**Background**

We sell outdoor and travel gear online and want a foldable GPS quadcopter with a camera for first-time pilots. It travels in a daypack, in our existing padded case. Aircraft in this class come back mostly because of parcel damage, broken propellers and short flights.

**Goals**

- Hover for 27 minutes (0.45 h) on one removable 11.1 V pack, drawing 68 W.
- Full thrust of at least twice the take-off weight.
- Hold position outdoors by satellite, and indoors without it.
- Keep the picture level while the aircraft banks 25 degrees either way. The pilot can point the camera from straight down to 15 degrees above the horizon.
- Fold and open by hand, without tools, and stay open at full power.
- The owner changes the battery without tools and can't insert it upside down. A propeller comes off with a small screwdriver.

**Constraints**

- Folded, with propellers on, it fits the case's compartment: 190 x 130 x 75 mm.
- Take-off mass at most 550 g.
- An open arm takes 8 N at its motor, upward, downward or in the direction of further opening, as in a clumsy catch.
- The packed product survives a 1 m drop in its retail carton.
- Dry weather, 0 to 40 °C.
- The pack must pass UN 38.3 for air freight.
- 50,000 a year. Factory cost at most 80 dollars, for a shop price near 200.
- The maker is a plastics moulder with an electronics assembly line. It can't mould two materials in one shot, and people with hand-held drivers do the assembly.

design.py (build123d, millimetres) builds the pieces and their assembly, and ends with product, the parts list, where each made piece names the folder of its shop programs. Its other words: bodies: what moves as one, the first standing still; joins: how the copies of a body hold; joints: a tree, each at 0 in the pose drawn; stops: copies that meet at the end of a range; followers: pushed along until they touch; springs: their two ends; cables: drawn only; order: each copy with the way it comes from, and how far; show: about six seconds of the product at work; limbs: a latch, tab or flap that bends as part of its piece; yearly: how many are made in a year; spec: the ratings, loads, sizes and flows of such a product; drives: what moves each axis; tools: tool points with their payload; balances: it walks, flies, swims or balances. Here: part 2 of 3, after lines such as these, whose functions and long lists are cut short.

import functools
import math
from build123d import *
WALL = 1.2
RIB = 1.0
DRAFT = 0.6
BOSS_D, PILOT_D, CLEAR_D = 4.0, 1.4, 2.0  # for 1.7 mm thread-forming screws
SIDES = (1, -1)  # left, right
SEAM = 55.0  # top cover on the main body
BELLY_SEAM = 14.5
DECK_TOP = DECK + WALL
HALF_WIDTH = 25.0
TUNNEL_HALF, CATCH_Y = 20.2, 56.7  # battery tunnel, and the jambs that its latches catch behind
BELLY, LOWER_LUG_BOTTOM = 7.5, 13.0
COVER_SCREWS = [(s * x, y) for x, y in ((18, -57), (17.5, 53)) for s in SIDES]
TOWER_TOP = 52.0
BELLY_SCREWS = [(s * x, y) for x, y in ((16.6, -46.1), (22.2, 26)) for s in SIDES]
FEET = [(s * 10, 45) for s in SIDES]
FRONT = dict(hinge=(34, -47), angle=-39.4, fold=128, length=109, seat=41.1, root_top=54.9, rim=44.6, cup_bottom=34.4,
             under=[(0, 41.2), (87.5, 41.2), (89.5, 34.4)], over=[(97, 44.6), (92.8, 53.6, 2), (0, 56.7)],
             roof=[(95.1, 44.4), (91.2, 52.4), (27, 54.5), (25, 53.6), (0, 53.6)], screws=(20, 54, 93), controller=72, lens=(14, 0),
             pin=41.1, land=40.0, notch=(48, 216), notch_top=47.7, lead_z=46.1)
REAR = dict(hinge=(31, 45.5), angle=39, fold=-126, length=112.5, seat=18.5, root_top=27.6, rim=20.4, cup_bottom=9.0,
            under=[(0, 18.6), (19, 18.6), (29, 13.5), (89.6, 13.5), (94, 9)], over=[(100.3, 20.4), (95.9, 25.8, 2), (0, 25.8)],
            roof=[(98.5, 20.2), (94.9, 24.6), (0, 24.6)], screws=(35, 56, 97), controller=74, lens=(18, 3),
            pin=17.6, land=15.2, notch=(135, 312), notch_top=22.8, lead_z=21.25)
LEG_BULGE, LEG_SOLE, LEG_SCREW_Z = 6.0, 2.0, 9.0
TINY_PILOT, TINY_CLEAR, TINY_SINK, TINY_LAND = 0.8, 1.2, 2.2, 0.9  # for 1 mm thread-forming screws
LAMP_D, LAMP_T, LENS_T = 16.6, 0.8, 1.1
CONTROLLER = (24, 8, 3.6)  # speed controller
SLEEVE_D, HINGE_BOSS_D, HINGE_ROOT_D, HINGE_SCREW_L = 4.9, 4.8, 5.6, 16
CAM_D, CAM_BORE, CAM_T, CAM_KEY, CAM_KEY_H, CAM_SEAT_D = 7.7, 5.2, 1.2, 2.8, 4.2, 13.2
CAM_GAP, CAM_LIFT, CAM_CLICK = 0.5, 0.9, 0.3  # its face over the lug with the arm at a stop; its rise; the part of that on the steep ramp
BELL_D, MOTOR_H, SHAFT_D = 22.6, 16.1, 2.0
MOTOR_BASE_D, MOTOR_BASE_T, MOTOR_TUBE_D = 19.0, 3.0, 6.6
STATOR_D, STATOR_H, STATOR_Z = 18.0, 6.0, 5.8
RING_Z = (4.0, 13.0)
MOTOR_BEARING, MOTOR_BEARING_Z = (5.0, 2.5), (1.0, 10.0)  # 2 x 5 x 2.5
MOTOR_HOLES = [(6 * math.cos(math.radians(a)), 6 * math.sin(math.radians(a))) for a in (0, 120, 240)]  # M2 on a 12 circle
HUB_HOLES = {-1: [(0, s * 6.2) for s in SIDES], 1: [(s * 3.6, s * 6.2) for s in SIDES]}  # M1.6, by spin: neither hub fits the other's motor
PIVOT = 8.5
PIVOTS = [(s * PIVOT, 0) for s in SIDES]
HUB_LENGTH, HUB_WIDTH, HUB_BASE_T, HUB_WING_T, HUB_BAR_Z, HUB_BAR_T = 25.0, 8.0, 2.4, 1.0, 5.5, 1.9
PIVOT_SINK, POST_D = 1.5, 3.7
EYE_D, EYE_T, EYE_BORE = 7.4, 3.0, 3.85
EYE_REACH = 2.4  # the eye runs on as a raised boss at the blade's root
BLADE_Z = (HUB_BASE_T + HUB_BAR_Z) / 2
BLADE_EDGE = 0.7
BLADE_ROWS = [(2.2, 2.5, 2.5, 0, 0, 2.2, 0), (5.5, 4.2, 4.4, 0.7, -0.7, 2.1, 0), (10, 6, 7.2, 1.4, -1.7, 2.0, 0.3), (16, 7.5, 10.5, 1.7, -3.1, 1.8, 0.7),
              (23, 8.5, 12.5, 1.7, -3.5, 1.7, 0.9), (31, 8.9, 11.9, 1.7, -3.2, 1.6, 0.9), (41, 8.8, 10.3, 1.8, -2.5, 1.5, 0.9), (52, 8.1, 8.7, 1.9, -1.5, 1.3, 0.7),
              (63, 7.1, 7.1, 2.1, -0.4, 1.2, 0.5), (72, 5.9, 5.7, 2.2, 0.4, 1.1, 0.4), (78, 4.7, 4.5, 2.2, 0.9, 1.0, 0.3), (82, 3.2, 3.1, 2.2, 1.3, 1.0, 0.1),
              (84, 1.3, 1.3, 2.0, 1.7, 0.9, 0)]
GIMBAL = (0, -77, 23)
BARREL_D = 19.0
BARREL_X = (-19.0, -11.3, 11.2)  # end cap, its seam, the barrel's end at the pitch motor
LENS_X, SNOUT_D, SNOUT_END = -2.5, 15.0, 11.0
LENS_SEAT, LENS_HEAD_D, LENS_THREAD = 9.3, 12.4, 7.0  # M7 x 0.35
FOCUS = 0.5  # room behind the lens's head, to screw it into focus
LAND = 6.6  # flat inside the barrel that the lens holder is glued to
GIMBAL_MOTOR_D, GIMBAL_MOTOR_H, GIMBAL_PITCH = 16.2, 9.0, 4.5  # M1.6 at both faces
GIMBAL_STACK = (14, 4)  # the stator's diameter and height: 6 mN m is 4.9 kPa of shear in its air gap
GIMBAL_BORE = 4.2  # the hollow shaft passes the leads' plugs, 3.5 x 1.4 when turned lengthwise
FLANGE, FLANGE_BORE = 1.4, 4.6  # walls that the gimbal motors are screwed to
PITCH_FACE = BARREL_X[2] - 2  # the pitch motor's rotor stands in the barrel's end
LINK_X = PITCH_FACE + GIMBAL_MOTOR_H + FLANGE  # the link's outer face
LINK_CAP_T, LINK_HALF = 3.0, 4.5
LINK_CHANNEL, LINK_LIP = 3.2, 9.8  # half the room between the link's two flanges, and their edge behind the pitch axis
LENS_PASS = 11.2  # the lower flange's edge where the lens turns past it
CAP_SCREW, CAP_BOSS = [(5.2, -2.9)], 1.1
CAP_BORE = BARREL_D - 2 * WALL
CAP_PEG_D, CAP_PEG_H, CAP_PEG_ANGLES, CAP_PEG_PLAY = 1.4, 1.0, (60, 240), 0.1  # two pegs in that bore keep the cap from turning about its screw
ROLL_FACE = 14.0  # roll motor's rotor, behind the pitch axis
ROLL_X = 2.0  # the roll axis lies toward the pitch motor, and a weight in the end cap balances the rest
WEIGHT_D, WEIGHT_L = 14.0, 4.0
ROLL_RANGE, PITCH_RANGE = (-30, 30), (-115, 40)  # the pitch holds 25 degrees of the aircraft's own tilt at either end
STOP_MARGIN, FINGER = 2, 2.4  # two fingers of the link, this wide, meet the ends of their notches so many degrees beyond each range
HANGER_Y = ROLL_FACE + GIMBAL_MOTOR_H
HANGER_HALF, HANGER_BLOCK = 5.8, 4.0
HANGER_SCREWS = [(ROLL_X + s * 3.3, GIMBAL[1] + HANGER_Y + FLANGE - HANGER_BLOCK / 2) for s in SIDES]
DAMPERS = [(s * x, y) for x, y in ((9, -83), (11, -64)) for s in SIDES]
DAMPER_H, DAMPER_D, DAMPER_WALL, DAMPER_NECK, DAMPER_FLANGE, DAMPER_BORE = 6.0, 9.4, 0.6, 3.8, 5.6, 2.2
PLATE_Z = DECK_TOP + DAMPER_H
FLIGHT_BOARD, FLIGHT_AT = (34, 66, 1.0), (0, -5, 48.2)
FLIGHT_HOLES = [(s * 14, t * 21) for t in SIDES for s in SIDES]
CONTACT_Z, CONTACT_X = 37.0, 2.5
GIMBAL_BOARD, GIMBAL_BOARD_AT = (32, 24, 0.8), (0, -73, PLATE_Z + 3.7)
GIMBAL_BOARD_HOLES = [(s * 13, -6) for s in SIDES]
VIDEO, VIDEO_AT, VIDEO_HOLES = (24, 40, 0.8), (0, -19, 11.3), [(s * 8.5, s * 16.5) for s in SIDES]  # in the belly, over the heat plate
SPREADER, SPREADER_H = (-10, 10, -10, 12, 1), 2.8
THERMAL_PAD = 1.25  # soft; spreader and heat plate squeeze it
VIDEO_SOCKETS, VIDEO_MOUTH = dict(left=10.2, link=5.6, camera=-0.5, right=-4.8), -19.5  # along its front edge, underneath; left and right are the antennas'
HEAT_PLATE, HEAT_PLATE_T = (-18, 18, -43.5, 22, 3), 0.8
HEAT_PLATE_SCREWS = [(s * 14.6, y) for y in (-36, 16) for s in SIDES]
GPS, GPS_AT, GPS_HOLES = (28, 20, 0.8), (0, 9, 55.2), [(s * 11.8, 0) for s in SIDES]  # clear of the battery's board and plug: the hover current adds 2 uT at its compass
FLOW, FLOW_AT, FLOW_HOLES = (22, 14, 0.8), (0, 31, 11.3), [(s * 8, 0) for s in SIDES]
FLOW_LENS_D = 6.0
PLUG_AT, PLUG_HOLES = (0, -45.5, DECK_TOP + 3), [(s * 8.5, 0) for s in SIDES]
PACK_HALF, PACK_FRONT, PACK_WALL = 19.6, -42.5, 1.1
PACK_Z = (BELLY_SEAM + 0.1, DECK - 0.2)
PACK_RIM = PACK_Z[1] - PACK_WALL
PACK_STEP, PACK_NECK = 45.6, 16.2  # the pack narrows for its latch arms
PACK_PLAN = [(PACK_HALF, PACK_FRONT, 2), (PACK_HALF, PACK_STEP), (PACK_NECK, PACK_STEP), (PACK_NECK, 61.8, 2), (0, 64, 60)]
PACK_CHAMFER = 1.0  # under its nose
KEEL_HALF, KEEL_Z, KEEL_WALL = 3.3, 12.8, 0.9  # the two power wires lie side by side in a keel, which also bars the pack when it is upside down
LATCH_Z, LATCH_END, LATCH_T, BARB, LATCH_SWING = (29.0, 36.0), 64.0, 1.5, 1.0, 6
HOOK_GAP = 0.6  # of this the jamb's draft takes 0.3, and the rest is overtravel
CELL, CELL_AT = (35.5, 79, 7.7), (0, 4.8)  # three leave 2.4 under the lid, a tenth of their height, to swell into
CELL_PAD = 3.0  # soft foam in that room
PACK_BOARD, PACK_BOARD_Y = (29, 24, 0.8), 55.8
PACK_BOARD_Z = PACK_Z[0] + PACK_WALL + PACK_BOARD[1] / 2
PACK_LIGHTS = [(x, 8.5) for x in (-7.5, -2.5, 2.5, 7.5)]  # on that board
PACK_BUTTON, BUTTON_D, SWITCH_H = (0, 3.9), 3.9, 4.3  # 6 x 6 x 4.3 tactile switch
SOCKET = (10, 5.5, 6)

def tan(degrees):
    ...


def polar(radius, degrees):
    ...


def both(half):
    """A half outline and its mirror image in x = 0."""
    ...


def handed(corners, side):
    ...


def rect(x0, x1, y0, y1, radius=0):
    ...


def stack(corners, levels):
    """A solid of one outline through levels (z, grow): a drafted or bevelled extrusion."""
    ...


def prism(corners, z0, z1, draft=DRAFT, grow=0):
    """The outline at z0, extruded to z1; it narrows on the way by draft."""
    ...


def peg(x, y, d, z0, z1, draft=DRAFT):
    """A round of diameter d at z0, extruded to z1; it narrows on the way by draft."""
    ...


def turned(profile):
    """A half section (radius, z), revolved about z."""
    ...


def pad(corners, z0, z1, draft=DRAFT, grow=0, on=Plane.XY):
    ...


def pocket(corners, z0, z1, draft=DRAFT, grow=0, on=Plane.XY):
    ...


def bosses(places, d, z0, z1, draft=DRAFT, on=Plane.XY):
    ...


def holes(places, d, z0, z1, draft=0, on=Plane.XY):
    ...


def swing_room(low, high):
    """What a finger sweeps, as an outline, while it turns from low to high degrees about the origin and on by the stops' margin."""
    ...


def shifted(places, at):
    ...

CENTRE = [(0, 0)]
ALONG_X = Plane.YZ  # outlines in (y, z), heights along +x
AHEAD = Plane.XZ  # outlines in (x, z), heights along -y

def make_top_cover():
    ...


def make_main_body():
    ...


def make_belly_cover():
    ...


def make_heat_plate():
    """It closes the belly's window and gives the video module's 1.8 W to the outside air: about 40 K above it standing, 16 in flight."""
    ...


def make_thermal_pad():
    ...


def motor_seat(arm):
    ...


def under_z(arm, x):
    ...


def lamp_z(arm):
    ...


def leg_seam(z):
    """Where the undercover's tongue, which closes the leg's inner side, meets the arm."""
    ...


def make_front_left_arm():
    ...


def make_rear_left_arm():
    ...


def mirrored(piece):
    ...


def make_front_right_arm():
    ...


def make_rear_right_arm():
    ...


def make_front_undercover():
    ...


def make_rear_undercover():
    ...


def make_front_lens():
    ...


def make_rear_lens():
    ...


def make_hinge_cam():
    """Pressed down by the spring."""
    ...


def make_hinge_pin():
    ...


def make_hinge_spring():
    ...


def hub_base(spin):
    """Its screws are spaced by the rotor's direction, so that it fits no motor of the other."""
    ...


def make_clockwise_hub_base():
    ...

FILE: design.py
def make_anticlockwise_hub_base():
    return hub_base(1)


def make_hub_bar():
    with BuildPart() as bar:
        with BuildSketch(Plane.XY.offset(HUB_BAR_Z)):
            RectangleRounded(HUB_LENGTH, HUB_WIDTH, 3.6)
        extrude(amount=HUB_BAR_T, taper=1)
        fillet(bar.faces().sort_by(Axis.Z)[-1].edges(), 0.4)
        bosses(PIVOTS, POST_D, HUB_BAR_Z, HUB_BASE_T)  # the blades turn on these
        holes(PIVOTS, PILOT_D, HUB_BASE_T, HUB_BAR_Z + 1)
        holes(CENTRE, SHAFT_D + 0.1, HUB_BAR_Z, HUB_BAR_Z + HUB_BAR_T)
    return bar.part


def blade_section(x, lead, trail, lead_z, trail_z, thick, camber):
    middle, edge = (lead_z + trail_z) / 2 + camber, BLADE_EDGE / 2
    upper, lower = ([(x, lead, lead_z + s * edge), (x, (lead - trail) / 2, middle + s * thick / 2), (x, -trail, trail_z + s * edge)] for s in SIDES)
    return Wire([Edge.make_spline(upper, parameters=[0, 0.5, 1]), Edge.make_line(upper[2], lower[2]),
                 Edge.make_spline(lower[::-1], parameters=[0, 0.5, 1]), Edge.make_line(lower[0], upper[0])])


@functools.cache
def make_anticlockwise_blade():
    """Along +x from its pivot, leading edge at +y."""
    with BuildPart() as blade:
        add(Solid.make_loft([blade_section(*row) for row in BLADE_ROWS]))
        with BuildSketch(), Locations((EYE_REACH / 2, 0)):
            SlotCenterToCenter(EYE_REACH, EYE_D)
        extrude(amount=EYE_T / 2, both=True)
        holes(CENTRE, EYE_BORE, -EYE_T / 2, EYE_T / 2)
    return blade.part


def make_clockwise_blade():
    return mirrored(make_anticlockwise_blade())


# ================================================================ rotor motor, a bought unit; z = 0 is its mounting face
def make_motor_base():
    with BuildPart() as base:
        bosses(CENTRE, MOTOR_BASE_D, 0, MOTOR_BASE_T, 0)
        bosses(CENTRE, MOTOR_TUBE_D, 0, MOTOR_BEARING_Z[1] + MOTOR_BEARING[1], 0)
        holes([polar(MOTOR_BASE_D / 2, a) for a in (60, 165, 195, 300)], 7, 0, MOTOR_BASE_T)
        holes(MOTOR_HOLES, 2, 0, MOTOR_BASE_T)
        holes(CENTRE, MOTOR_BEARING[0] - 1, 0, MOTOR_H)
        holes(CENTRE, MOTOR_BEARING[0], 0, MOTOR_BEARING_Z[0] + MOTOR_BEARING[1])
        holes(CENTRE, MOTOR_BEARING[0], MOTOR_BEARING_Z[1], MOTOR_H)
    return base.part


def wound_stator(d, bore, z0, z1, overhang, slots):
    with BuildPart() as stator:
        bosses(CENTRE, d, z0, z1, 0)
        bosses(CENTRE, d - 2, z0 - overhang, z1 + overhang, 0)  # the coils stand out above and below the stack
        holes(CENTRE, bore, z0 - overhang, z1 + overhang)
        with Locations((0, 0, (z0 + z1) / 2)), PolarLocations(d / 2, slots):
            Box((d - bore) * 0.7, 0.7, z1 - z0 + 2 * overhang, mode=Mode.SUBTRACT)
    return stator.part


def make_motor_stator():
    return wound_stator(STATOR_D, MOTOR_TUBE_D, STATOR_Z, STATOR_Z + STATOR_H, 1.2, 12)


def make_motor_bearing():
    with BuildPart() as bearing:
        bosses(CENTRE, MOTOR_BEARING[0], 0, MOTOR_BEARING[1], 0)
        holes(CENTRE, SHAFT_D + 0.06, 0, MOTOR_BEARING[1])
    return bearing.part


def make_motor_ring():
    """The steel ring with its fourteen magnets."""
    with BuildPart() as ring:
        bosses(CENTRE, BELL_D, *RING_Z, 0)
        holes(CENTRE, BELL_D - 1.6, *RING_Z)
        with Locations((0, 0, STATOR_Z + STATOR_H / 2)), PolarLocations(STATOR_D / 2 + 0.95, 14):
            Box(1.4, 3.2, STATOR_H + 1)
        chamfer(ring.edges().filter_by(GeomType.CIRCLE).group_by(SortBy.RADIUS)[-1], 0.2)
    return ring.part


def motor_bell(spin):
    r, z = BELL_D / 2, RING_Z[1]
    x, y = HUB_HOLES[spin][0]
    with BuildPart() as bell:
        add(turned([(SHAFT_D / 2, z - 0.3), (2.2, z - 0.3), (2.2, z + 0.6), (r - 1.2, z + 0.6), (r - 1.2, z), (r, z),
                    (r, z + 1.1), (r - 0.25, z + 1.35), (r, z + 1.6), (r, MOTOR_H - 1.2), (r - 1.2, MOTOR_H), (SHAFT_D / 2, MOTOR_H)]))  # a fine groove runs under its rim
        holes(HUB_HOLES[spin], 1.6, z, MOTOR_H)
        with BuildSketch(Plane.XY.offset(z)):  # air windows
            with PolarLocations(7.4, 4, math.degrees(math.atan2(y, x)) - 45):  # midway between the hub's screws
                SlotOverall(5.6, 3.2, rotation=90)
        extrude(amount=MOTOR_H - z, mode=Mode.SUBTRACT)
    return bell.part


def make_clockwise_bell():
    return motor_bell(-1)


def make_anticlockwise_bell():
    return motor_bell(1)


def make_motor_shaft():
    with BuildPart() as shaft:
        bosses(CENTRE, SHAFT_D, 0, MOTOR_H + HUB_BAR_Z + HUB_BAR_T + 0.3, 0)
        chamfer(shaft.edges().sort_by(Axis.Z)[-1], 0.25)
        bosses(CENTRE, 3.8, MOTOR_BEARING_Z[0] - 0.5, MOTOR_BEARING_Z[0] - 0.1, 0)  # its circlip
    return shaft.part


# ================================================================ gimbal
def make_damper():
    """A thin hollow silicone ball with a neck and a button at each end, a bought part."""
    neck, flange, bore, high, collar = DAMPER_NECK / 2, DAMPER_FLANGE / 2, DAMPER_BORE / 2, DAMPER_H, 0.3
    button = [(0, -WALL - 1.2), (flange - 0.7, -WALL - 1.2), (flange, -WALL - 0.5), (flange, -WALL), (neck, -WALL), (neck, 0), (flange, 0)]

    def ball(inset):
        r, z, corner = DAMPER_D / 2 - inset, collar + inset, 1.8 - inset
        return turned([(0, z), (r, z, corner), (r, high - z, corner), (0, high - z)])

    with BuildPart() as damper:
        add(turned(button + [(r, high - z) for r, z in reversed(button)]))
        add(ball(0))
        add(ball(DAMPER_WALL), mode=Mode.SUBTRACT)
        holes(CENTRE, 2 * bore, -high, 2 * high)
    return damper.part


def make_gimbal_plate():
    """It stands on the dampers, and carries the hanger and the gimbal board."""
    board = shifted(GIMBAL_BOARD_HOLES, GIMBAL_BOARD_AT)
    with BuildPart() as plate:
        pad(both([(12.5, -87, 4), (16.2, -80, 4), (14.6, -61, 4), (8.4, -58.5, 2), (8.4, -52.2, 1.5)]), PLATE_Z, PLATE_Z + WALL, 0)
        pocket(rect(-6, 6, -78.5, -63, 2.5), PLATE_Z, PLATE_Z + WALL, 0)
        bosses(board, BOSS_D, GIMBAL_BOARD_AT[2], PLATE_Z + WALL, -DRAFT)
        holes(board, PILOT_D, PLATE_Z, GIMBAL_BOARD_AT[2])
        holes(DAMPERS, DAMPER_NECK, PLATE_Z, PLATE_Z + WALL)
        holes(HANGER_SCREWS, CLEAR_D, PLATE_Z, PLATE_Z + WALL)
    return plate.part


GIMBAL_HOLES = [(0, s * GIMBAL_PITCH) for s in SIDES]  # one above the other
ROLL_HOLES = [(y, x) for x, y in GIMBAL_HOLES]  # side by side
WIRE_SLOT = rect(0, 5.4, -0.9, 0.9, 0.5)  # off a flange's bore, for the stator's wires


def make_gimbal_hanger():
    """It carries the roll motor in a cup, whose notch is the roll stop."""
    top, back, front = PLATE_Z - GIMBAL[2], -HANGER_Y - FLANGE, -HANGER_Y
    with BuildPart() as hanger:
        pad(rect(-HANGER_HALF, HANGER_HALF, 0, top), back, front, on=AHEAD)
        pad(rect(-HANGER_HALF, HANGER_HALF, top - 6.5, top), back, back + HANGER_BLOCK, on=AHEAD)
        for side in SIDES:
            pad(handed(rect(HANGER_HALF - 1.5, HANGER_HALF - 0.3, 6, top - 5), side), front, back + HANGER_BLOCK - 0.4, on=AHEAD)
        rim = -ROLL_FACE - 0.5
        bosses(CENTRE, GIMBAL_MOTOR_D + 3.2, back, rim, on=AHEAD)
        holes(CENTRE, GIMBAL_MOTOR_D + 0.7, rim, front, DRAFT, on=AHEAD)
        pocket(swing_room(*ROLL_RANGE), rim, rim - 2.3, 0, on=AHEAD)
        holes(ROLL_HOLES, 1.8, back, front, on=AHEAD)
        holes(CENTRE, FLANGE_BORE, back, front, on=AHEAD)
        pocket(WIRE_SLOT, back, front, 0, on=AHEAD.location * Rot(0, 0, 90))
        holes(shifted(HANGER_SCREWS, (-ROLL_X, -GIMBAL[1])), PILOT_D, top, top - 5.4)
    return hanger.part


def link_outline(inset=0):
    """The side arm's tail as seen from the left: a rectangle that runs back to the cross arm."""
    return rect(0, ROLL_FACE - inset, inset - LINK_HALF, LINK_HALF - inset, 0)


def cross_channel():
    """The room between the cross arm's flanges, as far as the barrel's end."""
    return AHEAD * prism(rect(-BARREL_D, PITCH_FACE, -LINK_CHANNEL, LINK_CHANNEL), -LINK_LIP, FLANGE - ROLL_FACE, 0)


def make_gimbal_link():
    """The pitch motor's cup, and the cross arm that is screwed to the roll motor: a channel, whose flanges run on into the cup and box the leads in."""
    mouth, floor, end, finger = BARREL_X[2] + 0.3, LINK_X - FLANGE, ROLL_X - 7.6, GIMBAL_MOTOR_D / 2 + 0.4
    with BuildPart() as link:
        pad([(LINK_X, -LINK_HALF), (LINK_X, LINK_HALF), (end, LINK_HALF - 0.25, 0.6), (end, 0.25 - LINK_HALF, 0.6)], -ROLL_FACE, -7, 0, on=AHEAD)
        pocket(rect(end - 1, mouth, 0, LINK_LIP), -LINK_HALF, LINK_HALF, 0)
        pocket(rect(end - 1, ROLL_X + 1, 0, LENS_PASS), -LINK_HALF - 1, -LINK_CHANNEL / 2, 0)
        add(cross_channel(), mode=Mode.SUBTRACT)
        pocket(rect(0, ROLL_FACE - FLANGE, -LINK_CHANNEL, LINK_CHANNEL), PITCH_FACE, floor, on=ALONG_X)
        bosses(CENTRE, BARREL_D, LINK_X, mouth, on=ALONG_X)
        pad(rect(finger - 0.2, finger + 0.8, -FINGER / 2, FINGER / 2), mouth + 1, PITCH_FACE + 0.3, 0, on=ALONG_X)  # pitch stop
        pad(rect(ROLL_X + finger, ROLL_X + finger + 1.6, -FINGER / 2, FINGER / 2), -ROLL_FACE, -ROLL_FACE - 2.5, 0, on=AHEAD)  # roll stop
        holes(CENTRE, GIMBAL_MOTOR_D + 0.55, mouth, floor, DRAFT, on=ALONG_X)
        holes(GIMBAL_HOLES, 1.8, floor, LINK_X, on=ALONG_X)
        holes(CENTRE, FLANGE_BORE, floor, LINK_X, on=ALONG_X)
        pocket(WIRE_SLOT, floor, LINK_X, 0, on=ALONG_X)
        pocket(rect(BARREL_D / 2 + 0.15, ROLL_FACE - FLANGE - 0.3, -2, 2, 0.6), floor, LINK_X, 0, on=ALONG_X)
        bosses(CAP_SCREW, 3.2, LINK_X, LINK_X + CAP_BOSS, 0, on=ALONG_X)
        holes(CAP_SCREW, TINY_PILOT, floor, LINK_X + CAP_BOSS, on=ALONG_X)
        bosses([polar((CAP_BORE - CAP_PEG_D) / 2 - CAP_PEG_PLAY, turn) for turn in CAP_PEG_ANGLES], CAP_PEG_D, LINK_X, LINK_X + CAP_PEG_H, 5, on=ALONG_X)
        holes(shifted(ROLL_HOLES, (ROLL_X, 0)), 1.8, -ROLL_FACE, FLANGE - ROLL_FACE, on=AHEAD)
        holes([(ROLL_X, 0)], FLANGE_BORE, -ROLL_FACE, FLANGE - ROLL_FACE, on=AHEAD)
    return link.part


def make_link_cap():
    top, r = LINK_X + LINK_CAP_T, BARREL_D / 2
    with BuildPart() as cap:
        add(ALONG_X * turned([(0, LINK_X), (r, LINK_X), (r - 0.2, top - 1.2), (r - 1.4, top), (4.4, top), (4, top + 0.4), (0, top + 0.4)]))
        add(ALONG_X * stack(link_outline(), [(LINK_X, 0), (top - 1, -0.1), (top - 0.2, -0.9)]))
        add(ALONG_X * turned([(0, LINK_X), (CAP_BORE / 2, LINK_X), (r - 1.3, top - 1.7), (r - 2, top - 1), (0, top - 1)]), mode=Mode.SUBTRACT)
        pocket(link_outline(1.4), LINK_X, top - 1.2, on=ALONG_X)
        bosses(CAP_SCREW, 4.2, LINK_X + CAP_BOSS, top - 0.5, 0, on=ALONG_X)
        holes(CAP_SCREW, TINY_CLEAR, LINK_X, top, on=ALONG_X)
        holes(CAP_SCREW, TINY_SINK, LINK_X + CAP_BOSS + TINY_LAND, top + 1, on=ALONG_X)
    return cap.part


def pitch_notch():
    """In the barrel's rim, behind and below, for the link's finger."""
    return ALONG_X * prism(swing_room(*PITCH_RANGE), PITCH_FACE, BARREL_X[2], 0)


def make_camera_barrel():
    """Open toward the end cap; its other end fits over the pitch motor's rotor and is screwed to it."""
    _, mouth, end = BARREL_X
    lens = [(LENS_X, 0)]
    with BuildPart() as barrel:
        bosses(CENTRE, BARREL_D + 0.2, mouth, end, on=ALONG_X)
        bosses(lens, SNOUT_D, 0, SNOUT_END, on=AHEAD)
        bore = peg(0, 0, BARREL_D - 2.2, mouth, PITCH_FACE - FLANGE)
        land = prism(rect(-BARREL_D, -LAND, -10, 10), mouth + 3, end, -DRAFT, -0.1)
        add(ALONG_X * (bore - land), mode=Mode.SUBTRACT)
        holes(lens, LENS_HEAD_D + 0.2, SNOUT_END, LENS_SEAT - FOCUS, on=AHEAD)
        holes(lens, LENS_THREAD + 0.2, LAND - 0.5, LENS_SEAT, on=AHEAD)
        holes(CENTRE, GIMBAL_MOTOR_D + 0.2, PITCH_FACE, end, -3, on=ALONG_X)
        add(pitch_notch(), mode=Mode.SUBTRACT)
        holes(GIMBAL_HOLES, 1.8, PITCH_FACE - FLANGE, PITCH_FACE, on=ALONG_X)
        holes(CENTRE, FLANGE_BORE, PITCH_FACE - FLANGE, PITCH_FACE, on=ALONG_X)
    return barrel.part


def make_camera_cap():
    tip, seam, _ = BARREL_X
    r, spigot = BARREL_D / 2 + 0.1, BARREL_D / 2 - 1.15
    with BuildPart() as cap:
        add(ALONG_X * turned([(0, tip), (r - 0.2, tip, 2.5), (r, seam - 0.3), (r - 0.3, seam), (spigot, seam), (spigot - 0.03, seam + 1.7), (spigot - 0.3, seam + 2),
                              (spigot - 1, seam + 2), (spigot - 1.1, seam - 1), (WEIGHT_D / 2 + 0.05, tip + WALL), (0, tip + WALL)]))
    return cap.part


def make_balance_weight():
    """It brings the centre of mass of link and camera on to the roll axis."""
    with BuildPart() as weight:
        bosses(CENTRE, WEIGHT_D, 0, WEIGHT_L, 0)
    return weight.part


def make_image_sensor():
    """Sensor board with its inertial chip and the lens holder, a bought unit."""
    with BuildPart() as sensor:
        pad(rect(-6, 6, -6, 6, 1), -4.8, -4, 0, on=AHEAD)
        pad(rect(-4.5, 4.5, -4.5, 4.5, 1), -4, LAND, 0, on=AHEAD)
        pad(rect(-2, 2, -2, 2), -5.8, -4.8, 0, on=AHEAD)
        holes(CENTRE, LENS_THREAD, -2.5, LAND, on=AHEAD)
    return sensor.part


def make_lens_barrel():
    r, front = LENS_HEAD_D / 2, SNOUT_END + 0.3
    with BuildPart() as lens:
        add(AHEAD * turned([(0, 0), (LENS_THREAD / 2, 0), (LENS_THREAD / 2, LENS_SEAT), (r, LENS_SEAT), (r, front - 0.3),
                            (r - 0.3, front), (r - 0.7, front), (r - 0.7, front - 1), (0, front - 1)]))
    return lens.part


def make_lens_glass():
    r, back = LENS_HEAD_D / 2 - 0.7, SNOUT_END - 0.7
    with BuildPart() as glass:
        with BuildSketch():
            with BuildLine():
                Polyline((0, -back - 2.4), (0, -back), (r, -back), (r, -back - 0.8))
                TangentArc((0, -back - 2.4), (r, -back - 0.8), tangent=(1, 0))
            make_face()
        revolve(axis=Axis.Y)
    return glass.part


def make_gimbal_stator():
    """Base, bearings and windings of a hollow-shaft gimbal motor."""
    with BuildPart() as stator:
        bosses(CENTRE, GIMBAL_MOTOR_D, 0, 2, 0)
        add(wound_stator(GIMBAL_STACK[0], 8.4, 2.6, 2.6 + GIMBAL_STACK[1], 0.3, 9))
        bosses(CENTRE, 8.4, 0, GIMBAL_MOTOR_H - 2.1, 0)
        holes(CENTRE, GIMBAL_BORE + 0.86, 0, GIMBAL_MOTOR_H)
        holes(ROLL_HOLES, 1.6, 0, 2)
        holes(CENTRE, GIMBAL_BORE + 1.8, 0, 0.6)
    return stator.part


def make_gimbal_rotor():
    r, top, bore, magnets = GIMBAL_MOTOR_D / 2, GIMBAL_MOTOR_H, GIMBAL_BORE / 2, GIMBAL_STACK[0] / 2 + 0.15
    with BuildPart() as rotor:
        add(turned([(bore, 0.1), (bore + 0.8, 0.1), (bore + 0.8, 0.55), (bore + 0.4, 0.55), (bore + 0.4, top - 1.9),
                    (magnets, top - 1.9), (magnets, 2.3), (r, 2.3), (r, top - 0.3), (r - 0.3, top), (bore, top)]))
        holes(ROLL_HOLES, 1.6, top - 1.9, top)
    return rotor.part


# ================================================================ battery
PACK = both(PACK_PLAN)
PACK_BOARD_PLANE = Plane((0, PACK_BOARD_Y, PACK_BOARD_Z), x_dir=(-1, 0, 0), z_dir=(0, 1, 0))
SOCKET_Y = PACK_FRONT + PACK_WALL + 0.2
SOCKET_NOTCH = rect(-SOCKET[0] / 2 - 0.1, SOCKET[0] / 2 + 0.1, PACK_FRONT - 1, SOCKET_Y)
BUTTON_RELIEF = rect(PACK_HALF - 2, PACK_HALF + 3, CATCH_Y + 2, LATCH_END + 1)


def latch_plan():
    """The left latch: a springy arm with a barb, and a finger button whose back meets the neck before the arm is overstrained."""
    out, inner, back, hook = PACK_HALF - 0.05, PACK_HALF - 0.05 - LATCH_T, PACK_NECK + 1.6, CATCH_Y - HOOK_GAP
    barb, button = PACK_HALF + BARB, PACK_HALF + 1.8
    return [(inner, PACK_STEP - 0.6), (out, PACK_STEP - 0.6), (out, hook - 3), (barb, hook - 0.5), (barb, hook), (out, hook),
            (out, 60.6), (button, 61.2), (button, LATCH_END, 1), (back, LATCH_END, 0.6), (back, hook + 1), (inner, hook)]


def nose_chamfer(y, z, size, way, half=HALF_WIDTH):
    """A wedge in the corner at y, z, which reaches aft and up (way 1) or down (-1)."""
    return ALONG_X * prism([(y - 1, z), (y + size, z), (y - 1, z + way * (size + 1))], -half, half, 0)


def keel(inset=0):
    """The keel, or what lies inset within it."""
    nose = PACK_FRONT + (PACK_RIM - PACK_Z[0]) * tan(DRAFT)
    return prism(rect(inset - KEEL_HALF, KEEL_HALF - inset, nose + inset, 63.2 - inset), PACK_Z[0] + PACK_WALL * bool(inset), KEEL_Z + KEEL_WALL * bool(inset))

def make_battery_tray():
    floor = PACK_Z[0] + PACK_WALL
    with BuildPart() as tray:
        pad(PACK, PACK_RIM, PACK_Z[0])
        for side in SIDES:
            pad(handed(latch_plan(), side), PACK_RIM, LATCH_Z[0])
            pocket(handed(BUTTON_RELIEF, side), PACK_RIM, LATCH_Z[1])
        nose = PACK_FRONT + (PACK_RIM - PACK_Z[0]) * tan(DRAFT)
        add(nose_chamfer(nose, PACK_Z[0], PACK_CHAMFER, 1) - prism(rect(-KEEL_HALF, KEEL_HALF, -50, 0), 0, SEAM, 0), mode=Mode.SUBTRACT)
        add(keel() - nose_chamfer(nose, KEEL_Z, PACK_CHAMFER / 2, 1))
        add(prism(PACK, PACK_RIM, floor, grow=-PACK_WALL) - nose_chamfer(nose + PACK_WALL, floor, PACK_CHAMFER / 2, 1), mode=Mode.SUBTRACT)
        add(keel(PACK_WALL), mode=Mode.SUBTRACT)
        pocket(rect(PACK_WALL - KEEL_HALF, KEEL_HALF - PACK_WALL, nose + PACK_WALL, nose + 3), floor, floor + 1, -DRAFT)
        for side in SIDES:  # slots for the board, and a cradle for the socket
            for y in (PACK_BOARD_Y - 0.2 - RIB, PACK_BOARD_Y + PACK_BOARD[2] + 0.2):
                pad(handed(rect(PACK_BOARD[0] / 2 - 0.9, PACK_NECK - 0.7, y, y + RIB), side), PACK_BOARD_Z + 1, floor, -DRAFT)
            pad(handed(rect(SOCKET[0] / 2 + 0.2, SOCKET[0] / 2 + 2.9, SOCKET_Y + 1.1, SOCKET_Y + 1.1 + RIB), side), CONTACT_Z + 2, floor, -DRAFT)
            pad(handed(rect(SOCKET[0] / 2 + 1.9, SOCKET[0] / 2 + 2.9, PACK_FRONT + 0.7, SOCKET_Y + 1.2), side), CONTACT_Z + 2, floor, -DRAFT)
        pocket(SOCKET_NOTCH, CONTACT_Z - SOCKET[2] / 2, PACK_RIM, -DRAFT)
        holes(PACK_LIGHTS, 1.6, 4, 9, on=PACK_BOARD_PLANE)
        holes([PACK_BUTTON], BUTTON_D + 0.3, 4, 9, on=PACK_BOARD_PLANE)
    return tray.part


def make_battery_lid():
    with BuildPart() as lid:
        pad(PACK, PACK_RIM, PACK_Z[1])
        add(nose_chamfer(PACK_FRONT, PACK_Z[1], PACK_WALL / 2, -1), mode=Mode.SUBTRACT)
        for side in SIDES:  # tongues that locate it for welding
            inner = PACK_HALF - PACK_WALL - 0.1
            pad(handed(rect(8, inner - 1.5, PACK_FRONT + PACK_WALL + 0.1, PACK_FRONT + PACK_WALL + 0.1 + RIB), side), PACK_RIM, PACK_RIM - 1.5)
            pad(handed(rect(inner - RIB, inner, PACK_FRONT + 2.5, PACK_FRONT + 6.5), side), PACK_RIM, PACK_RIM - 1.5)
            pad(handed(rect(PACK_NECK - PACK_WALL - 0.1 - RIB, PACK_NECK - PACK_WALL - 0.1, PACK_STEP + 1, PACK_STEP + 8), side), PACK_RIM, PACK_RIM - 1.5)
            pad(handed(rect(10, 10 + RIB, PACK_BOARD_Y - 2, PACK_BOARD_Y + 2), side), PACK_RIM, PACK_BOARD_Z + PACK_BOARD[1] / 2 + 0.1)  # holds the board down
        pad(rect(-RIB / 2, RIB / 2, SOCKET_Y, SOCKET_Y + 4), PACK_RIM, CONTACT_Z + SOCKET[2] / 2 + 0.1)  # and the socket
    return lid.part


def make_power_button():
    """Its flange lies between the tray's tail wall and the switch."""
    with BuildPart() as button:
        bosses(CENTRE, BUTTON_D + 2, 0, 1, 0)
        bosses(CENTRE, BUTTON_D, 1, 3.3)
        fillet(button.edges().sort_by(Axis.Z)[-1], 0.4)
    return button.part


def make_cell():
    with BuildPart() as cell:
        Box(*CELL, align=(Align.CENTER, Align.CENTER, Align.MIN))
        fillet(cell.edges().filter_by(Axis.Y), 1.5)
    return cell.part


def make_cell_pad():
    with BuildPart() as foam:
        pad(rect(-10, 10, -28, 28, 3), 0, CELL_PAD, 0)
    return foam.part


def make_battery_socket():
    """Two-pole blade socket with an ear at each side."""
    wide, deep, high = SOCKET
    with BuildPart() as socket:
        pad(rect(-wide / 2, wide / 2, 0, deep), -high / 2, high / 2, 0)
        pad(rect(-wide / 2 - 1.5, wide / 2 + 1.5, SOCKET_Y - PACK_FRONT, SOCKET_Y - PACK_FRONT + 1), -high / 2, high / 2, 0)
        for side in SIDES:
            pocket(handed(rect(CONTACT_X - 0.4, CONTACT_X + 0.4, 0, deep - 0.8), side), -1.7, 1.7, 0)
    return socket.part


def make_battery_plug():
    """Two-pole blade plug with a flange."""
    level = CONTACT_Z - PLUG_AT[2]
    with BuildPart() as plug:
        pad(rect(-10.7, 10.7, -2.5, 2.5, 2), 0, 0.8, 0)
        pad(rect(-5.5, 5.5, -2.5, 2.5, 0.5), level - 3, 0, 0)
        pad(rect(-5.5, 5.5, 0, PACK_FRONT - PLUG_AT[1]), level - 3, level + 3, 0)
        for side in SIDES:
            pad(handed(rect(CONTACT_X - 0.35, CONTACT_X + 0.35, 0, 7), side), level - 1.5, level + 1.5, 0)
        holes(PLUG_HOLES, CLEAR_D, 0, 0.8)
    return plug.part


# ================================================================ boards and modules
def board(size, places=(), radius=2):
    with BuildPart() as plate:
        with BuildSketch():
            RectangleRounded(size[0], size[1], radius)
            if places:
                with Locations(*places):
                    Circle(CLEAR_D / 2, mode=Mode.SUBTRACT)
        extrude(amount=size[2])
    return plate.part


FLIGHT_CORNER, GIMBAL_CORNER, PACK_CORNER = 2, 4, 1


def make_flight_board():
    return board(FLIGHT_BOARD, FLIGHT_HOLES, FLIGHT_CORNER)


def make_gimbal_board():
    return board(GIMBAL_BOARD, GIMBAL_BOARD_HOLES, GIMBAL_CORNER)


def make_battery_board():
    return board(PACK_BOARD, radius=PACK_CORNER)


def make_lamp_board():
    with BuildPart() as plate:
        Cylinder(LAMP_D / 2, LAMP_T, align=(Align.CENTER, Align.CENTER, Align.MIN))
    return plate.part


def make_speed_controller():
    long, wide, high = CONTROLLER
    with BuildPart() as unit:
        pad(rect(-long / 2 + 2.5, long / 2 - 2.5, -wide / 2 + 0.4, wide / 2 - 0.4, 0.5), 0, high, 0)
        pad(rect(-long / 2, long / 2, -wide / 2, wide / 2, 0.5), 1.3, 2.3, 0)
    return unit.part


def make_video_module():
    with BuildPart() as unit:
        add(board(VIDEO, VIDEO_HOLES))
        pad(rect(*SPREADER), 0, -SPREADER_H, 0)  # shield and heat spreader
        for name, wide, high in (("camera", 5, 2), ("link", 5.6, 2.8)):
            pad(rect(VIDEO_SOCKETS[name] - wide / 2, VIDEO_SOCKETS[name] + wide / 2, VIDEO_MOUTH, VIDEO_MOUTH + 4), 0, -high, 0)
        bosses([(VIDEO_SOCKETS[name], VIDEO_MOUTH + 1) for name in ("left", "right")], 2, 0, -2, 0)  # U.FL
    return unit.part


def make_satellite_module():
    with BuildPart() as unit:
        add(board(GPS, GPS_HOLES))
        pad(rect(-9, 9, -9, 9, 1.5), GPS[2], GPS[2] + 4, 0)  # ceramic patch
        pad(rect(-8, 8, -4, 9, 0.5), 0, -2.2, 0)  # shield over receiver and compass
        pad(rect(-4, 4, -9.5, -5.3), 0, -2.9, 0)  # six-pin socket
    return unit.part


def make_flow_camera():
    with BuildPart() as unit:
        add(board(FLOW, FLOW_HOLES))
        pad(rect(-4, 4, -4, 4, 0.5), 0, -2.5, 0)
        bosses(CENTRE, FLOW_LENS_D, 0, BELLY + 0.3 - FLOW_AT[2], 0)
    return unit.part


# ================================================================ standard parts
def make_foot():
    with BuildPart() as foot:
        bosses(CENTRE, 8, 0, -4, 0)
        fillet(foot.edges().sort_by(Axis.Z)[0], 1)
    return foot.part


def pan_screw(d, length, head_d, head_h, point):
    """A cross-recessed pan head screw; its shank points to -z."""
    tip = (0.1 * d, 0.8 * d) if point else (0.38 * d, 0.12 * d)
    with BuildPart() as screw:
        add(turned([(0, -length), (tip[0], -length), (d / 2, tip[1] - length), (d / 2, 0), (head_d / 2, 0), (head_d / 2, head_h, 0.5 * head_h), (0, head_h)]))
        with BuildSketch(Plane.XY.offset(head_h)):
            Rectangle(0.55 * head_d, 0.14 * head_d)
            Rectangle(0.14 * head_d, 0.55 * head_d)
        extrude(amount=-0.65 * head_h, mode=Mode.SUBTRACT)
    return screw.part


def make_long_screw():
    return pan_screw(1.7, 6, 3.2, 1.4, True)


def make_short_screw():
    return pan_screw(1.7, 4.5, 3.2, 1.4, True)


def make_hinge_screw():
    return pan_screw(1.7, HINGE_SCREW_L, 3.2, 1.4, True)


def make_tiny_screw():
    return pan_screw(1, 3, 1.9, 0.8, True)


def make_motor_screw():
    return pan_screw(2, 4, 4, 1.6, False)


def make_face_screw():
    return pan_screw(1.6, 3, 3.2, 1.3, False)


# ================================================================ places
STATIONS = [("front left", FRONT, 1), ("front right", FRONT, -1), ("rear left", REAR, 1), ("rear right", REAR, -1)]
SPIN = [-1, 1, 1, -1]  # seen from above: anticlockwise is 1
FLIP = Rot(180, 0, 0)
ARMS = [Location((side * arm["hinge"][0], arm["hinge"][1], 0), arm["angle"] if side > 0 else 180 - arm["angle"]) for _, arm, side in STATIONS]
LEVELS = [arm for _, arm, _ in STATIONS]
MOTORS = [at * Pos(arm["length"], 0, motor_seat(arm)) for at, arm in zip(ARMS, LEVELS)]
HUBS = [at * Pos(0, 0, MOTOR_H) * Rot(0, 0, 90) for at in MOTORS]
BELLS = [at * Rot(0, 0, 90) for at in MOTORS]
BLADES = [[at * Rot(0, 0, turn) * Pos(PIVOT, 0, BLADE_Z) for turn in (0, 180)] for at in HUBS]
CAMS = [at * Pos(0, 0, arm["seat"] + CAM_GAP) for at, arm in zip(ARMS, LEVELS)]
CROSS = Pos(*GIMBAL)
ROLL_MOTOR = CROSS * Plane((ROLL_X, HANGER_Y, 0), x_dir=(1, 0, 0), z_dir=(0, -1, 0)).location
PITCH_MOTOR = CROSS * Plane((LINK_X - FLANGE, 0, 0), x_dir=(0, 0, 1), z_dir=(-1, 0, 0)).location
BUTTON = PACK_BOARD_PLANE.location * Pos(*PACK_BUTTON, PACK_BOARD[2] + SWITCH_H + 0.25)
CELL_Z = PACK_Z[0] + PACK_WALL


def on_board(places, at, z):
    return [Pos(x, y, at[2] + z) for x, y in shifted(places, at)]


if __name__ == "__main__":
    long_screw, short_screw, motor_screw, face_screw = make_long_screw(), make_short_screw(), make_motor_screw(), make_face_screw()
    front_undercover, rear_undercover, front_lens, rear_lens = make_front_undercover(), make_rear_undercover(), make_front_lens(), make_rear_lens()
    hinge_screw, tiny_screw, cam, spring = make_hinge_screw(), make_tiny_screw(), make_hinge_cam(), make_hinge_spring()
    motor_base, stator, bearing, ring, shaft = make_motor_base(), make_motor_stator(), make_motor_bearing(), make_motor_ring(), make_motor_shaft()
    clockwise_bell, anticlockwise_bell = make_clockwise_bell(), make_anticlockwise_bell()
    clockwise_hub, anticlockwise_hub = make_clockwise_hub_base(), make_anticlockwise_hub_base()
    hub_bar, clockwise, anticlockwise = make_hub_bar(), make_clockwise_blade(), make_anticlockwise_blade()
    lamp, controller, damper, cell, foot = make_lamp_board(), make_speed_controller(), make_damper(), make_cell(), make_foot()
    gimbal_stator, gimbal_rotor, hinge_pin = make_gimbal_stator(), make_gimbal_rotor(), make_hinge_pin()
    assembly = Compound(children=[
        make_main_body(),  # Main body-1
        make_top_cover(),  # Top cover-1
        make_belly_cover(),  # Belly cover-1
        *[Pos(x, y, TOWER_TOP - WALL) * FLIP * long_screw for x, y in COVER_SCREWS],  # Cover screw
        *[Pos(x, y, BELLY_SEAM - WALL) * FLIP * long_screw for x, y in BELLY_SCREWS],  # Belly screw
        *[Pos(x, y, BELLY) * foot for x, y in FEET],  # Foot
        ARMS[0] * make_front_left_arm(),  # Front left arm-1
        ARMS[1] * make_front_right_arm(),  # Front right arm-1
        ARMS[2] * make_rear_left_arm(),  # Rear left arm-1
        ARMS[3] * make_rear_right_arm(),  # Rear right arm-1
        *[at * front_undercover for at in ARMS[:2]],  # Front undercover
        *[at * rear_undercover for at in ARMS[2:]],  # Rear undercover
        *[at * Pos(x, 0, under_z(arm, x) + 1.6) * FLIP * long_screw for at, arm in zip(ARMS, LEVELS) for x in arm["screws"]],  # Undercover screw
        *[at * Pos(FRONT["length"], 0, lamp_z(FRONT) - LENS_T) * front_lens for at in ARMS[:2]],  # Front lens
        *[at * Pos(REAR["length"], 0, lamp_z(REAR) - LENS_T) * rear_lens for at in ARMS[2:]],  # Rear lens
        *[at * Pos(arm["length"], 0, lamp_z(arm) + LAMP_T) * FLIP * lamp for at, arm in zip(ARMS, LEVELS)],  # Lamp board
        *[at * Pos(arm["controller"], 0, under_z(arm, arm["controller"]) + WALL) * controller for at, arm in zip(ARMS, LEVELS)],  # Speed controller
        *[at * Pos(leg_seam(LEG_SCREW_Z) - TINY_LAND, 0, LEG_SCREW_Z) * Rot(0, -90, 0) * tiny_screw for at in ARMS[:2]],  # Leg screw
        *[at * Pos(0, 0, arm["land"]) * FLIP * hinge_screw for at, arm in zip(ARMS, LEVELS)],  # Hinge screw
        *[at * Pos(0, 0, arm["pin"]) * hinge_pin for at, arm in zip(ARMS, LEVELS)],  # Hinge pin
        *[at * cam for at in CAMS],  # Hinge cam
        *[at * Pos(0, 0, CAM_T) * spring for at in CAMS],  # Hinge spring
        *[at * motor_base for at in MOTORS],  # Motor base
        *[at * stator for at in MOTORS],  # Motor stator
        *[at * Pos(0, 0, z) * bearing for at in MOTORS for z in MOTOR_BEARING_Z],  # Motor bearing
        *[at * ring for at in BELLS],  # Motor ring
        *[at * clockwise_bell for at, spin in zip(BELLS, SPIN) if spin < 0],  # Clockwise bell
        *[at * anticlockwise_bell for at, spin in zip(BELLS, SPIN) if spin > 0],  # Anticlockwise bell
        *[at * shaft for at in BELLS],  # Motor shaft
        *[at * Pos(x, y, -WALL) * FLIP * motor_screw for at in MOTORS for x, y in MOTOR_HOLES],  # Motor screw
        *[at * clockwise_hub for at, spin in zip(HUBS, SPIN) if spin < 0],  # Clockwise hub base
        *[at * anticlockwise_hub for at, spin in zip(HUBS, SPIN) if spin > 0],  # Anticlockwise hub base
        *[at * hub_bar for at in HUBS],  # Hub bar
        *[at * Pos(x, y, HUB_WING_T) * face_screw for at, spin in zip(HUBS, SPIN) for x, y in HUB_HOLES[spin]],  # Hub screw
        *[at * Pos(x, y, PIVOT_SINK) * FLIP * short_screw for at in HUBS for x, y in PIVOTS],  # Pivot screw
        *[at * clockwise for pair, spin in zip(BLADES, SPIN) if spin < 0 for at in pair],  # Clockwise blade
        *[at * anticlockwise for pair, spin in zip(BLADES, SPIN) if spin > 0 for at in pair],  # Anticlockwise blade
        *[Pos(x, y, DECK_TOP) * damper for x, y in DAMPERS],  # Damper
        make_gimbal_plate(),  # Gimbal plate-1
        CROSS * Pos(ROLL_X, 0, 0) * make_gimbal_hanger(),  # Gimbal hanger-1
        *[Pos(x, y, PLATE_Z + WALL) * long_screw for x, y in HANGER_SCREWS],  # Hanger screw
        *[at * gimbal_stator for at in (ROLL_MOTOR, PITCH_MOTOR)],  # Gimbal stator
        *[at * gimbal_rotor for at in (ROLL_MOTOR, PITCH_MOTOR)],  # Gimbal rotor
        *[at * Pos(x, y, -FLANGE) * FLIP * face_screw for at in (ROLL_MOTOR, PITCH_MOTOR) for x, y in ROLL_HOLES],  # Stator screw
        *[at * Pos(x, y, GIMBAL_MOTOR_H + FLANGE) * face_screw for at in (ROLL_MOTOR, PITCH_MOTOR) for x, y in ROLL_HOLES],  # Rotor screw
        CROSS * make_gimbal_link(),  # Gimbal link-1
        CROSS * make_link_cap(),  # Link cap-1
        *[CROSS * ALONG_X.location * Pos(y, z, LINK_X + CAP_BOSS + TINY_LAND) * tiny_screw for y, z in CAP_SCREW],  # Cap screw
        CROSS * make_camera_barrel(),  # Camera barrel-1
        CROSS * make_camera_cap(),  # Camera cap-1
        CROSS * ALONG_X.location * Pos(0, 0, BARREL_X[0] + WALL) * make_balance_weight(),  # Balance weight-1
        CROSS * Pos(LENS_X, 0, 0) * make_image_sensor(),  # Image sensor-1
        CROSS * Pos(LENS_X, 0, 0) * make_lens_barrel(),  # Lens barrel-1
        CROSS * Pos(LENS_X, 0, 0) * make_lens_glass(),  # Lens glass-1
        Pos(*GIMBAL_BOARD_AT) * make_gimbal_board(),  # Gimbal board-1
        *[at * short_screw for at in on_board(GIMBAL_BOARD_HOLES, GIMBAL_BOARD_AT, GIMBAL_BOARD[2])],  # Gimbal board screw
        Pos(*FLIGHT_AT) * make_flight_board(),  # Flight board-1
        *[at * short_screw for at in on_board(FLIGHT_HOLES, FLIGHT_AT, FLIGHT_BOARD[2])],  # Flight board screw
        Pos(*VIDEO_AT) * make_video_module(),  # Video module-1
        *[at * short_screw for at in on_board(VIDEO_HOLES, VIDEO_AT, VIDEO[2])],  # Video screw
        Pos(*VIDEO_AT[:2], BELLY) * make_thermal_pad(),  # Thermal pad-1
        Pos(0, 0, BELLY - HEAT_PLATE_T) * make_heat_plate(),  # Heat plate-1
        *[Pos(x, y, BELLY - HEAT_PLATE_T) * FLIP * short_screw for x, y in HEAT_PLATE_SCREWS],  # Heat plate screw
        Pos(*GPS_AT) * make_satellite_module(),  # Satellite module-1
        *[at * FLIP * short_screw for at in on_board(GPS_HOLES, GPS_AT, 0)],  # Satellite screw
        Pos(*FLOW_AT) * make_flow_camera(),  # Flow camera-1
        *[at * short_screw for at in on_board(FLOW_HOLES, FLOW_AT, FLOW[2])],  # Flow screw
        Pos(*PLUG_AT) * make_battery_plug(),  # Battery plug-1
        *[at * short_screw for at in on_board(PLUG_HOLES, PLUG_AT, 0.8)],  # Plug screw
        make_battery_tray(),  # Battery tray-1
        make_battery_lid(),  # Battery lid-1
        *[Pos(*CELL_AT, CELL_Z + k * CELL[2]) * cell for k in range(3)],  # Cell
        Pos(*CELL_AT, CELL_Z + 3 * CELL[2]) * make_cell_pad(),  # Cell pad-1
        PACK_BOARD_PLANE.location * make_battery_board(),  # Battery board-1
        BUTTON * make_power_button(),  # Power button-1
        Pos(0, PACK_FRONT, CONTACT_Z) * make_battery_socket(),  # Battery socket-1
    ])


# ================================================================ product
def copies(piece, first, count=1):
    return [f"{piece}-{n}" for n in range(first, first + count)]


def at_station(k, **counts):
    """The copies of these pieces that belong to station k."""
    return [name for piece, count in counts.items() for name in copies(piece.replace("_", " "), k * count + 1, count)]


def point(place, x=0, y=0, z=0):
    return [round(v, 3) for v in (place * Pos(x, y, z)).position]


def moulded(name, material="ABS", finish="#2b2b2d plastic"):
    return {name: {"folder": name.lower().replace(" ", "_"), "material": material, "finish": finish}}


def bought(name, what, material, finish, grams, **more):
    return {name: {"bought": what, "material": material, "finish": finish, "grams": grams, **more}}


def tapped(d, pitch, places, z0, z1):
    return [{"male": False, "d": d, "pitch": pitch, "from": [x, y, z0], "to": [x, y, z1]} for x, y in places]


def screws(what, *names):
    return {name: {"bought": what} for name in names}


def put(names, way=None, travel=30):
    return {"put": [names] if isinstance(names, str) else names, **({"from": way, "travel": travel} if way else {})}


UP, DOWN, LEFT, RIGHT, AFT, FORE = [0, 0, 1], [0, 0, -1], [1, 0, 0], [-1, 0, 0], [0, 1, 0], [0, -1, 0]
BLACK = "#161617 plastic"
ROTOR_MOTOR = "brushless outrunner motor 1806, 1400 KV, 11.1 V 8 A, shaft 2, M1.6 hub holes 12.4 apart, or 14.3 if anticlockwise"
GIMBAL_MOTOR = "brushless gimbal motor 1404, hollow shaft 4.2, two ball bearings, linear Hall sensors, 5 V 0.5 A"
LENS = "lens M7, 40 degrees across"
pieces = {
    **moulded("Main body"), **moulded("Top cover"), **moulded("Belly cover"),
    **moulded("Front left arm"), **moulded("Front right arm"), **moulded("Rear left arm"), **moulded("Rear right arm"),
    **moulded("Front undercover"), **moulded("Rear undercover"),
    **moulded("Front lens", "PC", "#e6e6e6 plastic"), **moulded("Rear lens", "PC", "#e6e6e6 plastic"),
    **moulded("Hinge cam", "acetal (POM)", "white plastic"),
    **moulded("Clockwise hub base", "PA6-GF30", BLACK), **moulded("Anticlockwise hub base", "PA6-GF30", BLACK), **moulded("Hub bar", "PA6-GF30"),
    **moulded("Clockwise blade", "PA6-GF30"), **moulded("Anticlockwise blade", "PA6-GF30"),
    **moulded("Gimbal plate", finish=BLACK), **moulded("Gimbal hanger", finish=BLACK), **moulded("Gimbal link", "PA6-GF30"), **moulded("Link cap"),
    **moulded("Camera barrel"), **moulded("Camera cap"),
    **moulded("Battery tray", "ABS V0", BLACK), **moulded("Battery lid", "ABS V0", BLACK), **moulded("Power button"),
    "Hinge spring": {"folder": "hinge_spring", "material": "stainless steel 304", "finish": "stainless steel"},
    "Heat plate": {"folder": "heat_plate", "material": "aluminium 5052-H32", "finish": "black anodised"},
    "Balance weight": {"folder": "balance_weight", "material": "brass C360", "finish": "brass"},
    **{name: {"folder": name.lower().replace(" ", "_"), "material": "FR4", "finish": "green"} for name in ("Flight board", "Gimbal board", "Battery board", "Lamp board")},
    **bought("Motor base", ROTOR_MOTOR, "aluminium 6061-T6", "black anodised", 2.2, threads=tapped(2, 0.4, MOTOR_HOLES, 0, MOTOR_BASE_T)),
    **bought("Motor stator", ROTOR_MOTOR, "copper on silicon steel", "copper", 8.5),
    **bought("Motor bearing", ROTOR_MOTOR, "bearing steel", "steel", 0.25),
    **bought("Motor ring", ROTOR_MOTOR, "steel with neodymium magnets", "aluminium", 6.4),
    **bought("Clockwise bell", ROTOR_MOTOR, "aluminium 6061-T6", "aluminium", 1.9, threads=tapped(1.6, 0.35, HUB_HOLES[-1], MOTOR_H, RING_Z[1] + 0.6)),
    **bought("Anticlockwise bell", ROTOR_MOTOR, "aluminium 6061-T6", "aluminium", 1.9, threads=tapped(1.6, 0.35, HUB_HOLES[1], MOTOR_H, RING_Z[1] + 0.6)),
    **bought("Motor shaft", ROTOR_MOTOR, "hardened stainless steel", "stainless steel", 0.6),
    **bought("Gimbal stator", GIMBAL_MOTOR, "copper, steel and aluminium", "black anodised", 4.6, threads=tapped(1.6, 0.35, ROLL_HOLES, 0, 2)),
    **bought("Gimbal rotor", GIMBAL_MOTOR, "aluminium with a magnet ring", "black anodised", 3.7, threads=tapped(1.6, 0.35, ROLL_HOLES, GIMBAL_MOTOR_H, GIMBAL_MOTOR_H - 1.9)),
    **bought("Damper", "hollow gimbal damper ball 9.4 x 6, silicone 30 Shore A", "silicone", "grey rubber", 0.2),
    **bought("Hinge pin", "round spacer 3 x 1.9 x 10, unthreaded, stainless", "stainless steel 303", "stainless steel", 0.33),
    **bought("Thermal pad", f"self-adhesive soft silicone thermal pad 20 x 22 x {THERMAL_PAD}, 3 W/mK", "silicone", "blue rubber", 1.5),
    **bought("Image sensor", "camera module with inertial sensor and M7 lens holder, 3.3 V 0.4 W", "FR4 and plastic", "black plastic", 1.6,
             threads=[{"male": False, "d": LENS_THREAD, "pitch": 0.35, "from": [0, -LAND, 0], "to": [0, 2.5, 0]}]),
    **bought("Lens barrel", LENS, "anodised aluminium", "black anodised", 1.3, threads=[{"male": True, "d": LENS_THREAD, "pitch": 0.35, "from": [0, 0, 0], "to": [0, -LENS_SEAT, 0]}]),
    **bought("Lens glass", LENS, "glass", "#3d5a55 glass", 0.5),
    **bought("Speed controller", "brushless speed controller 3S 10 A, sensorless, in a sleeve", "FR4", "blue plastic", 1.5),
    **bought("Video module", "video encoder and 5 GHz WiFi module with heat spreader, 5 V 1.8 W", "FR4 and aluminium", "aluminium", 7),
    **bought("Satellite module", "GPS and GLONASS receiver with compass and 18 mm patch antenna, 5 V 0.2 W", "FR4 and ceramic", "#c9b79a plastic", 8),
    **bought("Flow camera", "optical flow camera module 720p, 5 V 0.3 W", "FR4 and plastic", "black plastic", 1.3),
    **bought("Battery plug", "two-pole blade plug 30 A, 5 mm pitch, flanged", "PA6 with gilded brass blades", "black plastic", 1.4),
    **bought("Battery socket", "two-pole blade socket 30 A, 5 mm pitch", "PA6 with gilded bronze contacts", "black plastic", 0.9),
    **bought("Cell", "lithium polymer pouch cell 773679, 3.7 V, 2850 mAh, 10 C", "foil pouch, lithium polymer", "silver foil", 49),
    **bought("Cell pad", "self-adhesive soft foam pad 20 x 56 x 3", "foam", "grey foam", 0.2),
    "Foot": {"bought": "FOOT 8x4"},
    **screws("TAPPING 1.7x6", "Cover screw", "Belly screw", "Undercover screw", "Hanger screw"),
    **screws("TAPPING 1.7x4.5", "Pivot screw", "Gimbal board screw", "Flight board screw", "Video screw", "Satellite screw", "Flow screw", "Plug screw", "Heat plate screw"),
    **screws(f"TAPPING 1.7x{HINGE_SCREW_L}", "Hinge screw"), **screws("TAPPING 1x3", "Cap screw", "Leg screw"),
    **screws("ISO7045 M2x4 with locking patch", "Motor screw"), **screws("ISO7045 M1.6x3 with locking patch", "Hub screw", "Stator screw", "Rotor screw"),
}

bodies = {
    "fuselage": ["Main body-1"],
    "gimbal link": ["Gimbal link-1", "Link cap-1", "Cap screw-1", "Gimbal rotor-1", "Gimbal stator-2", *copies("Rotor screw", 1, 2), *copies("Stator screw", 3, 2)],
    "camera": ["Camera barrel-1", "Camera cap-1", "Balance weight-1", "Image sensor-1", "Lens barrel-1", "Lens glass-1", "Gimbal rotor-2", *copies("Rotor screw", 3, 2)],
    "battery": ["Battery tray-1", "Battery lid-1", *copies("Cell", 1, 3), "Cell pad-1", "Battery board-1", "Battery socket-1"],
    "power button": ["Power button-1"],
}
# The lens is screwed into focus, and then its head is glued in the snout.
joins = [["Camera cap-1", "Camera barrel-1", "glue"], ["Image sensor-1", "Camera barrel-1", "glue"], ["Lens glass-1", "Lens barrel-1", "glue"],
         ["Lens barrel-1", "Camera barrel-1", "glue"], ["Balance weight-1", "Camera cap-1", "glue"], ["Thermal pad-1", "Heat plate-1", "glue"],
         ["Battery lid-1", "Battery tray-1", "weld"], ["Cell pad-1", "Cell-3", "glue"],
         ["Cell-1", "Battery tray-1", "glue"], ["Cell-2", "Cell-1", "glue"], ["Cell-3", "Cell-2", "glue"],
         *[[foot, "Belly cover-1", "glue"] for foot in copies("Foot", 1, 2)],
         *[[damper, plate, "snap"] for damper in copies("Damper", 1, 4) for plate in ("Main body-1", "Gimbal plate-1")]]
joints = [
    {"name": "gimbal roll", "type": "hinge", "on": "fuselage", "moves": "gimbal link", "at": point(CROSS, ROLL_X), "axis": AFT, "range": list(ROLL_RANGE)},
    {"name": "gimbal pitch", "type": "hinge", "on": "gimbal link", "moves": "camera", "at": list(GIMBAL), "axis": RIGHT, "range": list(PITCH_RANGE)},
    # The latches' barbs hold the pack, 0.7 deep behind the tunnel's jambs.
    {"name": "battery", "type": "slide", "on": "fuselage", "moves": "battery", "at": [0, 0, PACK_BOARD_Z], "axis": AFT, "range": [0, 110], "comes_out": True,
     "after": {"left latch": LATCH_SWING, "right latch": LATCH_SWING}, "holds_by": ["Battery tray-1", "Main body-1"]},
    {"name": "power button", "type": "slide", "on": "battery", "moves": "power button", "at": point(BUTTON), "axis": FORE, "range": [0, 0.4], "holds_by": "hand"},
]
drives = [{"joint": joint, "by": [f"Gimbal stator-{n}", f"Gimbal rotor-{n}"], "rated": 0.006, "peak": 0.012, "speed": 120} for n, joint in ((1, "gimbal roll"), (2, "gimbal pitch"))]
limbs = [{"name": f"{name} latch", "of": "Battery tray-1", "at": [side * (PACK_HALF - LATCH_T / 2), PACK_STEP + 0.5, LATCH_Z[1]], "axis": [0, 0, side], "range": [0, LATCH_SWING],
          "box": [[min(side * (PACK_NECK + 0.8), side * HALF_WIDTH), PACK_STEP + 0.5, LATCH_Z[0] - 1], [max(side * (PACK_NECK + 0.8), side * HALF_WIDTH), LATCH_END + 1, PACK_Z[1]]]}
         for name, side in zip(("left", "right"), SIDES)]
stops, followers, springs, arm_groups, propeller_steps = [], [], [], [], []
STOWED = [(90, -94), (94, -90), (86, -98), (98, -86)]  # the blades lie back along their arm before it folds
stowed = [{f"{name} blade {n}": angle for n, angle in enumerate(STOWED[k], 1)} for k, (name, _, _) in enumerate(STATIONS)]
